Hi, we keep being asked for fibre raceway by the fitters who do data halls and telecom rooms. I'd like you to design the straight length: an open yellow trough that carries optical patch cords and trunk cable above the racks, apart from the copper. Reckon on 20,000 lengths a year. Cable is laid in from above, and nothing inside may nick a jacket. It needs a cable space at least 320 mm wide and 90 mm deep. Over the racks we get 450 mm of width, and 130 mm of height above the brackets with a cover on. One fitter on a ladder has to handle a length, so keep it under 9 kg, and it has to go into a 2.2 m goods lift.

It should take 70 kg of cable per metre on brackets up to 1 m apart without sagging more than 20 mm, and most of that cable stays for years. The air up there reaches 50 °C. Customers want UL 94 V-0 material and a raceway that passes UL 2024. Fitters cut lengths on site and never know beforehand where a bracket will land. They also want to take a length down again without tools. The brackets are 3 mm steel, drilled to suit you. The fixings are our plastic M10 thumb screws, 12 mm long, with plastic square nuts 17 mm across and 5 mm thick. Couplers, end caps and a cover that goes on and off by hand will be drawn around your design, with the same screws for the couplers.

We're a plastics profile shop. There's money for one set of tooling, and one operator per line, so nobody is free to drill or assemble anything afterwards. Aim for 20 euros a length to make.

# The design

**What the trough has to survive**

The cable is the main load. The brief asks for 70 kg/m; I rate the trough at 79 kg/m to have something in hand. On a 2 m length that is 79 × 9.81 × 2 = 1550 N. The brackets may be 1 m apart, so the trough is a beam along its run, and its floor is also a plate that has to bring the load across to the sides. The second job turns out to be the harder one.

The other demands concern fitting. A bracket can land anywhere, the length gets sawn, and everything must come apart by hand. Nobody here can drill or assemble after the saw. That points to one piece with the same section from end to end, and with the fixings built into that section.

**Holes or slots**

The plain answer is a smooth U with holes for the screws. Holes made here would need a second operation and would still miss the brackets. Holes made on site put a nut or a screw head in the cable space, where it can cut a jacket. So I put slots on the outside, open at both sawn ends. A square nut slides in from the end and goes to wherever the bracket is. A slot also gives the fixing no lengthwise stop, which a round hole would. That matters because PVC grows about 0.14 mm per kelvin over 2 m.

The nut and screw set the slot. The nut is 17 mm square and 5 mm thick, so the pocket is 18 mm wide and 6 mm deep, with 1 mm of play across and 1 mm in depth. The nut's diagonal is 24 mm, so it can't turn and one hand can tighten the joint. The mouth is 12 mm, which passes the M10 screw and leaves a 3 mm lip on each side. A centred nut laps each lip by 2.5 mm, of which 2 mm is flat and the rest is the lip's rounded edge.

Behind the pocket, a 2 mm rib on each leg stops the nut from being pushed away as the screw comes up to it. The screw reaches 12 − 3 = 9 mm into a bottom slot that is 13 mm deep, so its tip stays 4 mm from the floor. The side slots are at least 12.5 mm deep, so even a screw with nothing under its head stops short of the wall.

By hand I expect about 1 N·m on the screw, which gives 1 / (0.2 × 0.010) = 500 N. Pinched between nut and bracket, the lips bear that on 2 × 2 × 17 = 68 mm², or 7 MPa. PVC yields at about 50 MPa, so tightening by hand won't crush them; how much grip is left after months at 50 °C has to be tested. Steel bolts pulled up with a spanner don't belong in these slots.

**How wide, how deep, how thick**

At the 450 mm limit, after walls and side slots, I could have about 410 mm inside. Take a strip of 4 mm floor, resting freely on the walls, with PVC at 3000 MPa. At 79 kg/m it sags 5wL⁴/384EI = 43 mm over 410 mm, but 29 mm over 360 mm. Going down to the required 320 mm would help further, but the rounded corners would eat into it. I settle on 360 mm at the floor. With 12 mm inside corners that leaves 336 mm truly flat, so the whole 320 mm is there even at the bottom. The depth is 100 mm, a tenth more than asked.

The 29 mm is a pessimistic figure, since the walls resist turning at the corners and the slots stiffen the floor lengthwise. If the walls held the floor's edges rigidly, the same strip would sag 6 mm. The truth lies between, and I estimate 16 mm in an end span, to be tested. Lengthwise there is little to fear: the two walls alone, each 4 × 100 mm, would sag about 5 mm over 1 m.

This settles the thickness. A 3 mm floor is (4/3)³ = 2.4 times as flexible, which uses up the margin. A 5 mm trough adds about 550 mm × 1 mm × 2 m of plastic, or 1.5 kg, and takes the length from 7.8 kg to about 9.3 kg, over the limit. So floor and walls are 4 mm.

Three slots run under the floor, one in the middle and one 146 mm to each side. Their feet are level and stand on the bracket, so over a bracket the load goes straight down through six legs. With only the outer two, the floor there would be unsupported over 268 mm; with the middle one, the gaps are 122 mm.

One more slot runs along each wall for the couplers, centred 26 mm below the top. Up there it also works as a flange on the wall's free edge. Each wall ends in a round bead 6.5 mm across, flush inside and 2.5 mm proud outside. Its round top is kind to jackets, and a cover can hook under it. Between bead and slot there are 7.5 mm for that hook. The walls lean out by 1 degree.

**PVC, one die, one saw**

Twenty euros over 7.8 kg is about 2.6 euros a kilo for material, line time and sawing together. A polycarbonate blend at around 3 euros a kilo would take about all of the money as pellets, even though it is lighter. Rigid PVC costs far less, resists flame by nature, and takes its yellow right through, so there is no painting. It also insulates, so the run needs no earth bonding, as metal would.

At 20,000 lengths, some 40 km a year, a die and sizing tools for this section alone are worth having. The profile is extruded, sized under vacuum and sawn square at 2000 mm. A bent sheet with slots glued on would need the bench labour we don't have.

Extrusion wants even walls and no shut cavities. The corners therefore have 12 mm inside and 16 mm outside, which keeps 4 mm all the way round. The slots stay open, so tooling can hold them from outside. The legs are 3 mm and the ribs 2 mm. Lips and ribs have 0.5 mm edges, and the roots of legs and beads 1 mm radii. The section is symmetric, which helps it come off the line straight.

**On site**

The product contains no bought parts; the screws, nuts and brackets are sold apart. The fitter levels the brackets, saws the last length, deburrs every sawn end, the factory's included, and slides the nuts in while the ends are open. Then the trough goes onto the brackets, is coupled, lined up and tightened, and the cable is laid in. To take a length down, the cable comes out, the couplers are loosened and slid back, the brackets' thumb screws come out by hand, and the length lifts straight up with its nuts still in it.

**Check against the brief**

- Cable space of 320 × 90 mm: met, with 336 mm of flat floor, 360 mm between the walls and 100 mm of depth.
- Width of 450 mm: met, 396 mm over the side slots, which leaves 27 mm a side for couplers and their screws.
- Height of 130 mm with a cover: met by the trough, which at 117 mm leaves 13 mm for the cover.
- Under 9 kg: met, 7.8 kg.
- Goods lift of 2.2 m: met, 2.0 m.
- Smooth inside: met once the sawn ends are deburred; every slot and screw is outside.
- Fixing anywhere: met, the slots run from end to end.
- Removal without tools: met by the trough and its thumb screws, provided the couplers are drawn to slide clear by hand.
- 70 kg/m at 1 m with 20 mm of sag: to be tested for a passing load, with 16 mm estimated at 79 kg/m. That leaves out a joint between brackets, where the floor's free end could sag up to 29 × 70/79 = 26 mm. The couplers must be drawn to carry floor and walls across it, and tested so. **Missed for a load that stays.** Creep makes the sag two to three times as large over years. Where more than about 40 kg/m lies for good, the brackets must be 0.5 m apart, and near that figure 1 m is already marginal. You asked for 1 m, which would take a stiffer floor, and a 5 mm trough is already too heavy: can your customers live with 0.5 m on such runs, and on all covered ones? The die waits for your answer.
- Cover: **missed at 1 m.** A trough full of patch cords, about 22 kg/m, draws the wall tops in by an estimated 3.5 mm, more than the 2.5 mm catch. Covered runs need brackets 0.5 m apart. With 70 kg/m lying for good even that falls short, since I estimate that creep then draws the wall tops in by about 4 mm or more. The cover must therefore be drawn to hold the wall tops apart; the model doesn't have such a cover yet. Before the die is ordered, its hold and its fitting by hand must be tested on a mock-up glued from PVC sheet and rod, loaded until the wall tops draw in at least that far.
- 50 °C: to be tested under load, since warm PVC is softer and bears less for good. The sags here are reckoned at 3000 MPa: the 14 mm at 70 kg/m becomes 20 mm if heat brings that down to 2100 MPa. Creep tests at 50 °C must confirm the 40 kg/m limit and the 0.5 m pitch, or the brackets move closer. The stress where the walls' load crosses the floor to the outer legs is still to be worked out.
- UL 94 V-0 and UL 2024: to be tested. The compound has to hold V-0 at the 2 mm ribs.
- 20 euros: not costed; compound, line time and scrap must be priced before we buy tooling. PVC, one piece and no work after the saw serve it.

One weak spot has no target: the wall tops are springy. I estimate 2.7 mm of give under a 20 N sideways push with brackets 1 m apart. Thicker walls would help, but on a 4 mm floor they would make the section uneven, and 5 mm all round breaks the mass limit.

design.py (build123d, millimetres) builds the pieces and their assembly, and ends with product, the parts list, where each made piece names the folder of its shop programs. Its other words: bodies: what moves as one, the first standing still; order: each copy with the way it comes from, and how far; stands: false if it is held, hung or bolted down; mounted: what a wall, door or bench holds; carries: the load of its use; yearly: how many are made in a year; spec: the ratings, loads, sizes and flows of such a product; tools: tool points with their payload.

FILE: design.py
from math import radians, tan

from build123d import *


# Trough
LENGTH = 2000
WIDTH = 396  # over the side rails
HEIGHT = 117  # over the bottom rails
INSIDE_WIDTH = 360  # at the floor
INSIDE_DEPTH = 100
WALL = 4  # floor and sides alike; between brackets the floor carries the cable across to the sides
WALL_LEAN = 1  # degrees, outward
CORNER_RADIUS = 12  # inside
BEAD_DIAMETER = 6.5  # the hooks of a snap-on cover catch under the beads

BOTTOM_RAILS = 3
BOTTOM_RAIL_PITCH = 146
SIDE_RAIL_DROP = 26  # from the wall's top to the slot's middle
RAIL_WIDTH = 24
MOUTH = 12
LIP = 3
RIB = 2
NUT_WIDTH, NUT_HEIGHT = 17, 5  # as a DIN 562 M10 square nut; a thumb screw 12 long holds it on a 3 mm bracket
NUT_PLAY = 1  # across and in depth
EDGE_RADIUS = 0.5  # on lips and ribs
ROOT_RADIUS = 1  # where legs and beads meet the wall

# Rating, on the site's brackets under all three bottom rails
CABLE_LOAD = 79  # kg a metre; a full fill of patch cords is about 22
BRACKET_PITCH = 1000  # at most; half of it on covered runs, and where more than half the rated load lies for good

FLOOR_Z = HEIGHT - INSIDE_DEPTH
RAIL_HEIGHT = FLOOR_Z - WALL
POCKET_WIDTH = NUT_WIDTH + NUT_PLAY
POCKET_DEPTH = NUT_HEIGHT + NUT_PLAY
BEAD_Z = HEIGHT - BEAD_DIAMETER / 2
OPENING = INSIDE_WIDTH + 2 * (BEAD_Z - FLOOR_Z) * tan(radians(WALL_LEAN))


def rail_section():
    """Two legs, each with a lip and a rib. The mouth lies on y = 0, and the roots end within the wall."""
    on_foot = (Align.CENTER, Align.MIN)
    reach = RAIL_HEIGHT + WALL / 2
    with BuildSketch() as rail:
        Rectangle(RAIL_WIDTH, reach, align=on_foot)
        Rectangle(MOUTH, reach, align=on_foot, mode=Mode.SUBTRACT)
        # The nut's pocket, and behind the ribs the room for a screw's tip
        with Locations((0, LIP), (0, LIP + POCKET_DEPTH + RIB)):
            Rectangle(POCKET_WIDTH, POCKET_DEPTH, align=on_foot, mode=Mode.SUBTRACT)
        fillet(rail.vertices().filter_by_position(Axis.Y, 0, RAIL_HEIGHT), EDGE_RADIUS)
    return rail.sketch


def sharp_corners(face):
    """The vertices at which a face's outline is not yet rounded."""
    edges = face.outer_wire().order_edges()
    points = [a @ 1 for a, b in zip(edges, edges[1:] + edges[:1]) if (a % 1).get_angle(b % 0) > 45]
    return [face.vertices().sort_by_distance(point)[0] for point in points]


def channel_section():
    """The extruded section: x across, y up from the feet of the bottom rails."""
    rail = rail_section()
    with BuildSketch() as section:
        # Half of the floor, a corner and a wall
        with BuildLine():
            FilletPolyline((0, FLOOR_Z), (INSIDE_WIDTH / 2, FLOOR_Z), (OPENING / 2, BEAD_Z), radius=CORNER_RADIUS)
            offset(amount=WALL, side=Side.RIGHT)
        make_face()
        # Bead, flush with the inside
        with Locations((OPENING / 2 + BEAD_DIAMETER / 2, BEAD_Z)):
            Circle(BEAD_DIAMETER / 2)
        # Side rail, for couplers and drops
        with Locations(Location((WIDTH / 2, HEIGHT - SIDE_RAIL_DROP), 90)):
            add(rail)
        mirror(about=Plane.YZ)
        # Bottom rails, for brackets and couplers
        with GridLocations(BOTTOM_RAIL_PITCH, 0, BOTTOM_RAILS, 1):
            add(rail)
        # Roots of the legs and necks of the beads
        fillet(sharp_corners(section.face()), ROOT_RADIUS)
    return section.sketch


def make_channel():
    section = channel_section()
    with BuildPart() as channel:
        with BuildSketch(Plane.YZ):
            add(section)
        extrude(amount=LENGTH / 2, both=True)
    return channel.part


if __name__ == "__main__":
    channel = make_channel()
    assembly = Compound(children=[
        Location((0, 0, 0)) * channel,  # Channel-1
    ])

product = {
    "name": "Fibre raceway straight channel",
    "yearly": 20000,
    "pieces": {"Channel": {"folder": "channel", "material": "PVC", "finish": "#e8a50c plastic"}},
    "bodies": {"channel": ["Channel-1"]},
    "order": [{"put": ["Channel-1"]}],
    "stands": False,
    "mounted": ["Channel-1"],
    "carries": [{"on": ["Channel-1"], "newtons": round(CABLE_LOAD * 9.81 * LENGTH / 1000)}],
    "spec": {
        "size": [LENGTH, WIDTH, HEIGHT],
        "grams": 7800,
        "bracket_pitch": BRACKET_PITCH,
        # The thumb screws of the site's couplers and brackets come out by hand; it then lifts off with the nuts in its slots
        "swap": {"pull": [0, 0, 1], "grip": "Channel-1", "tools": False},
    },
}
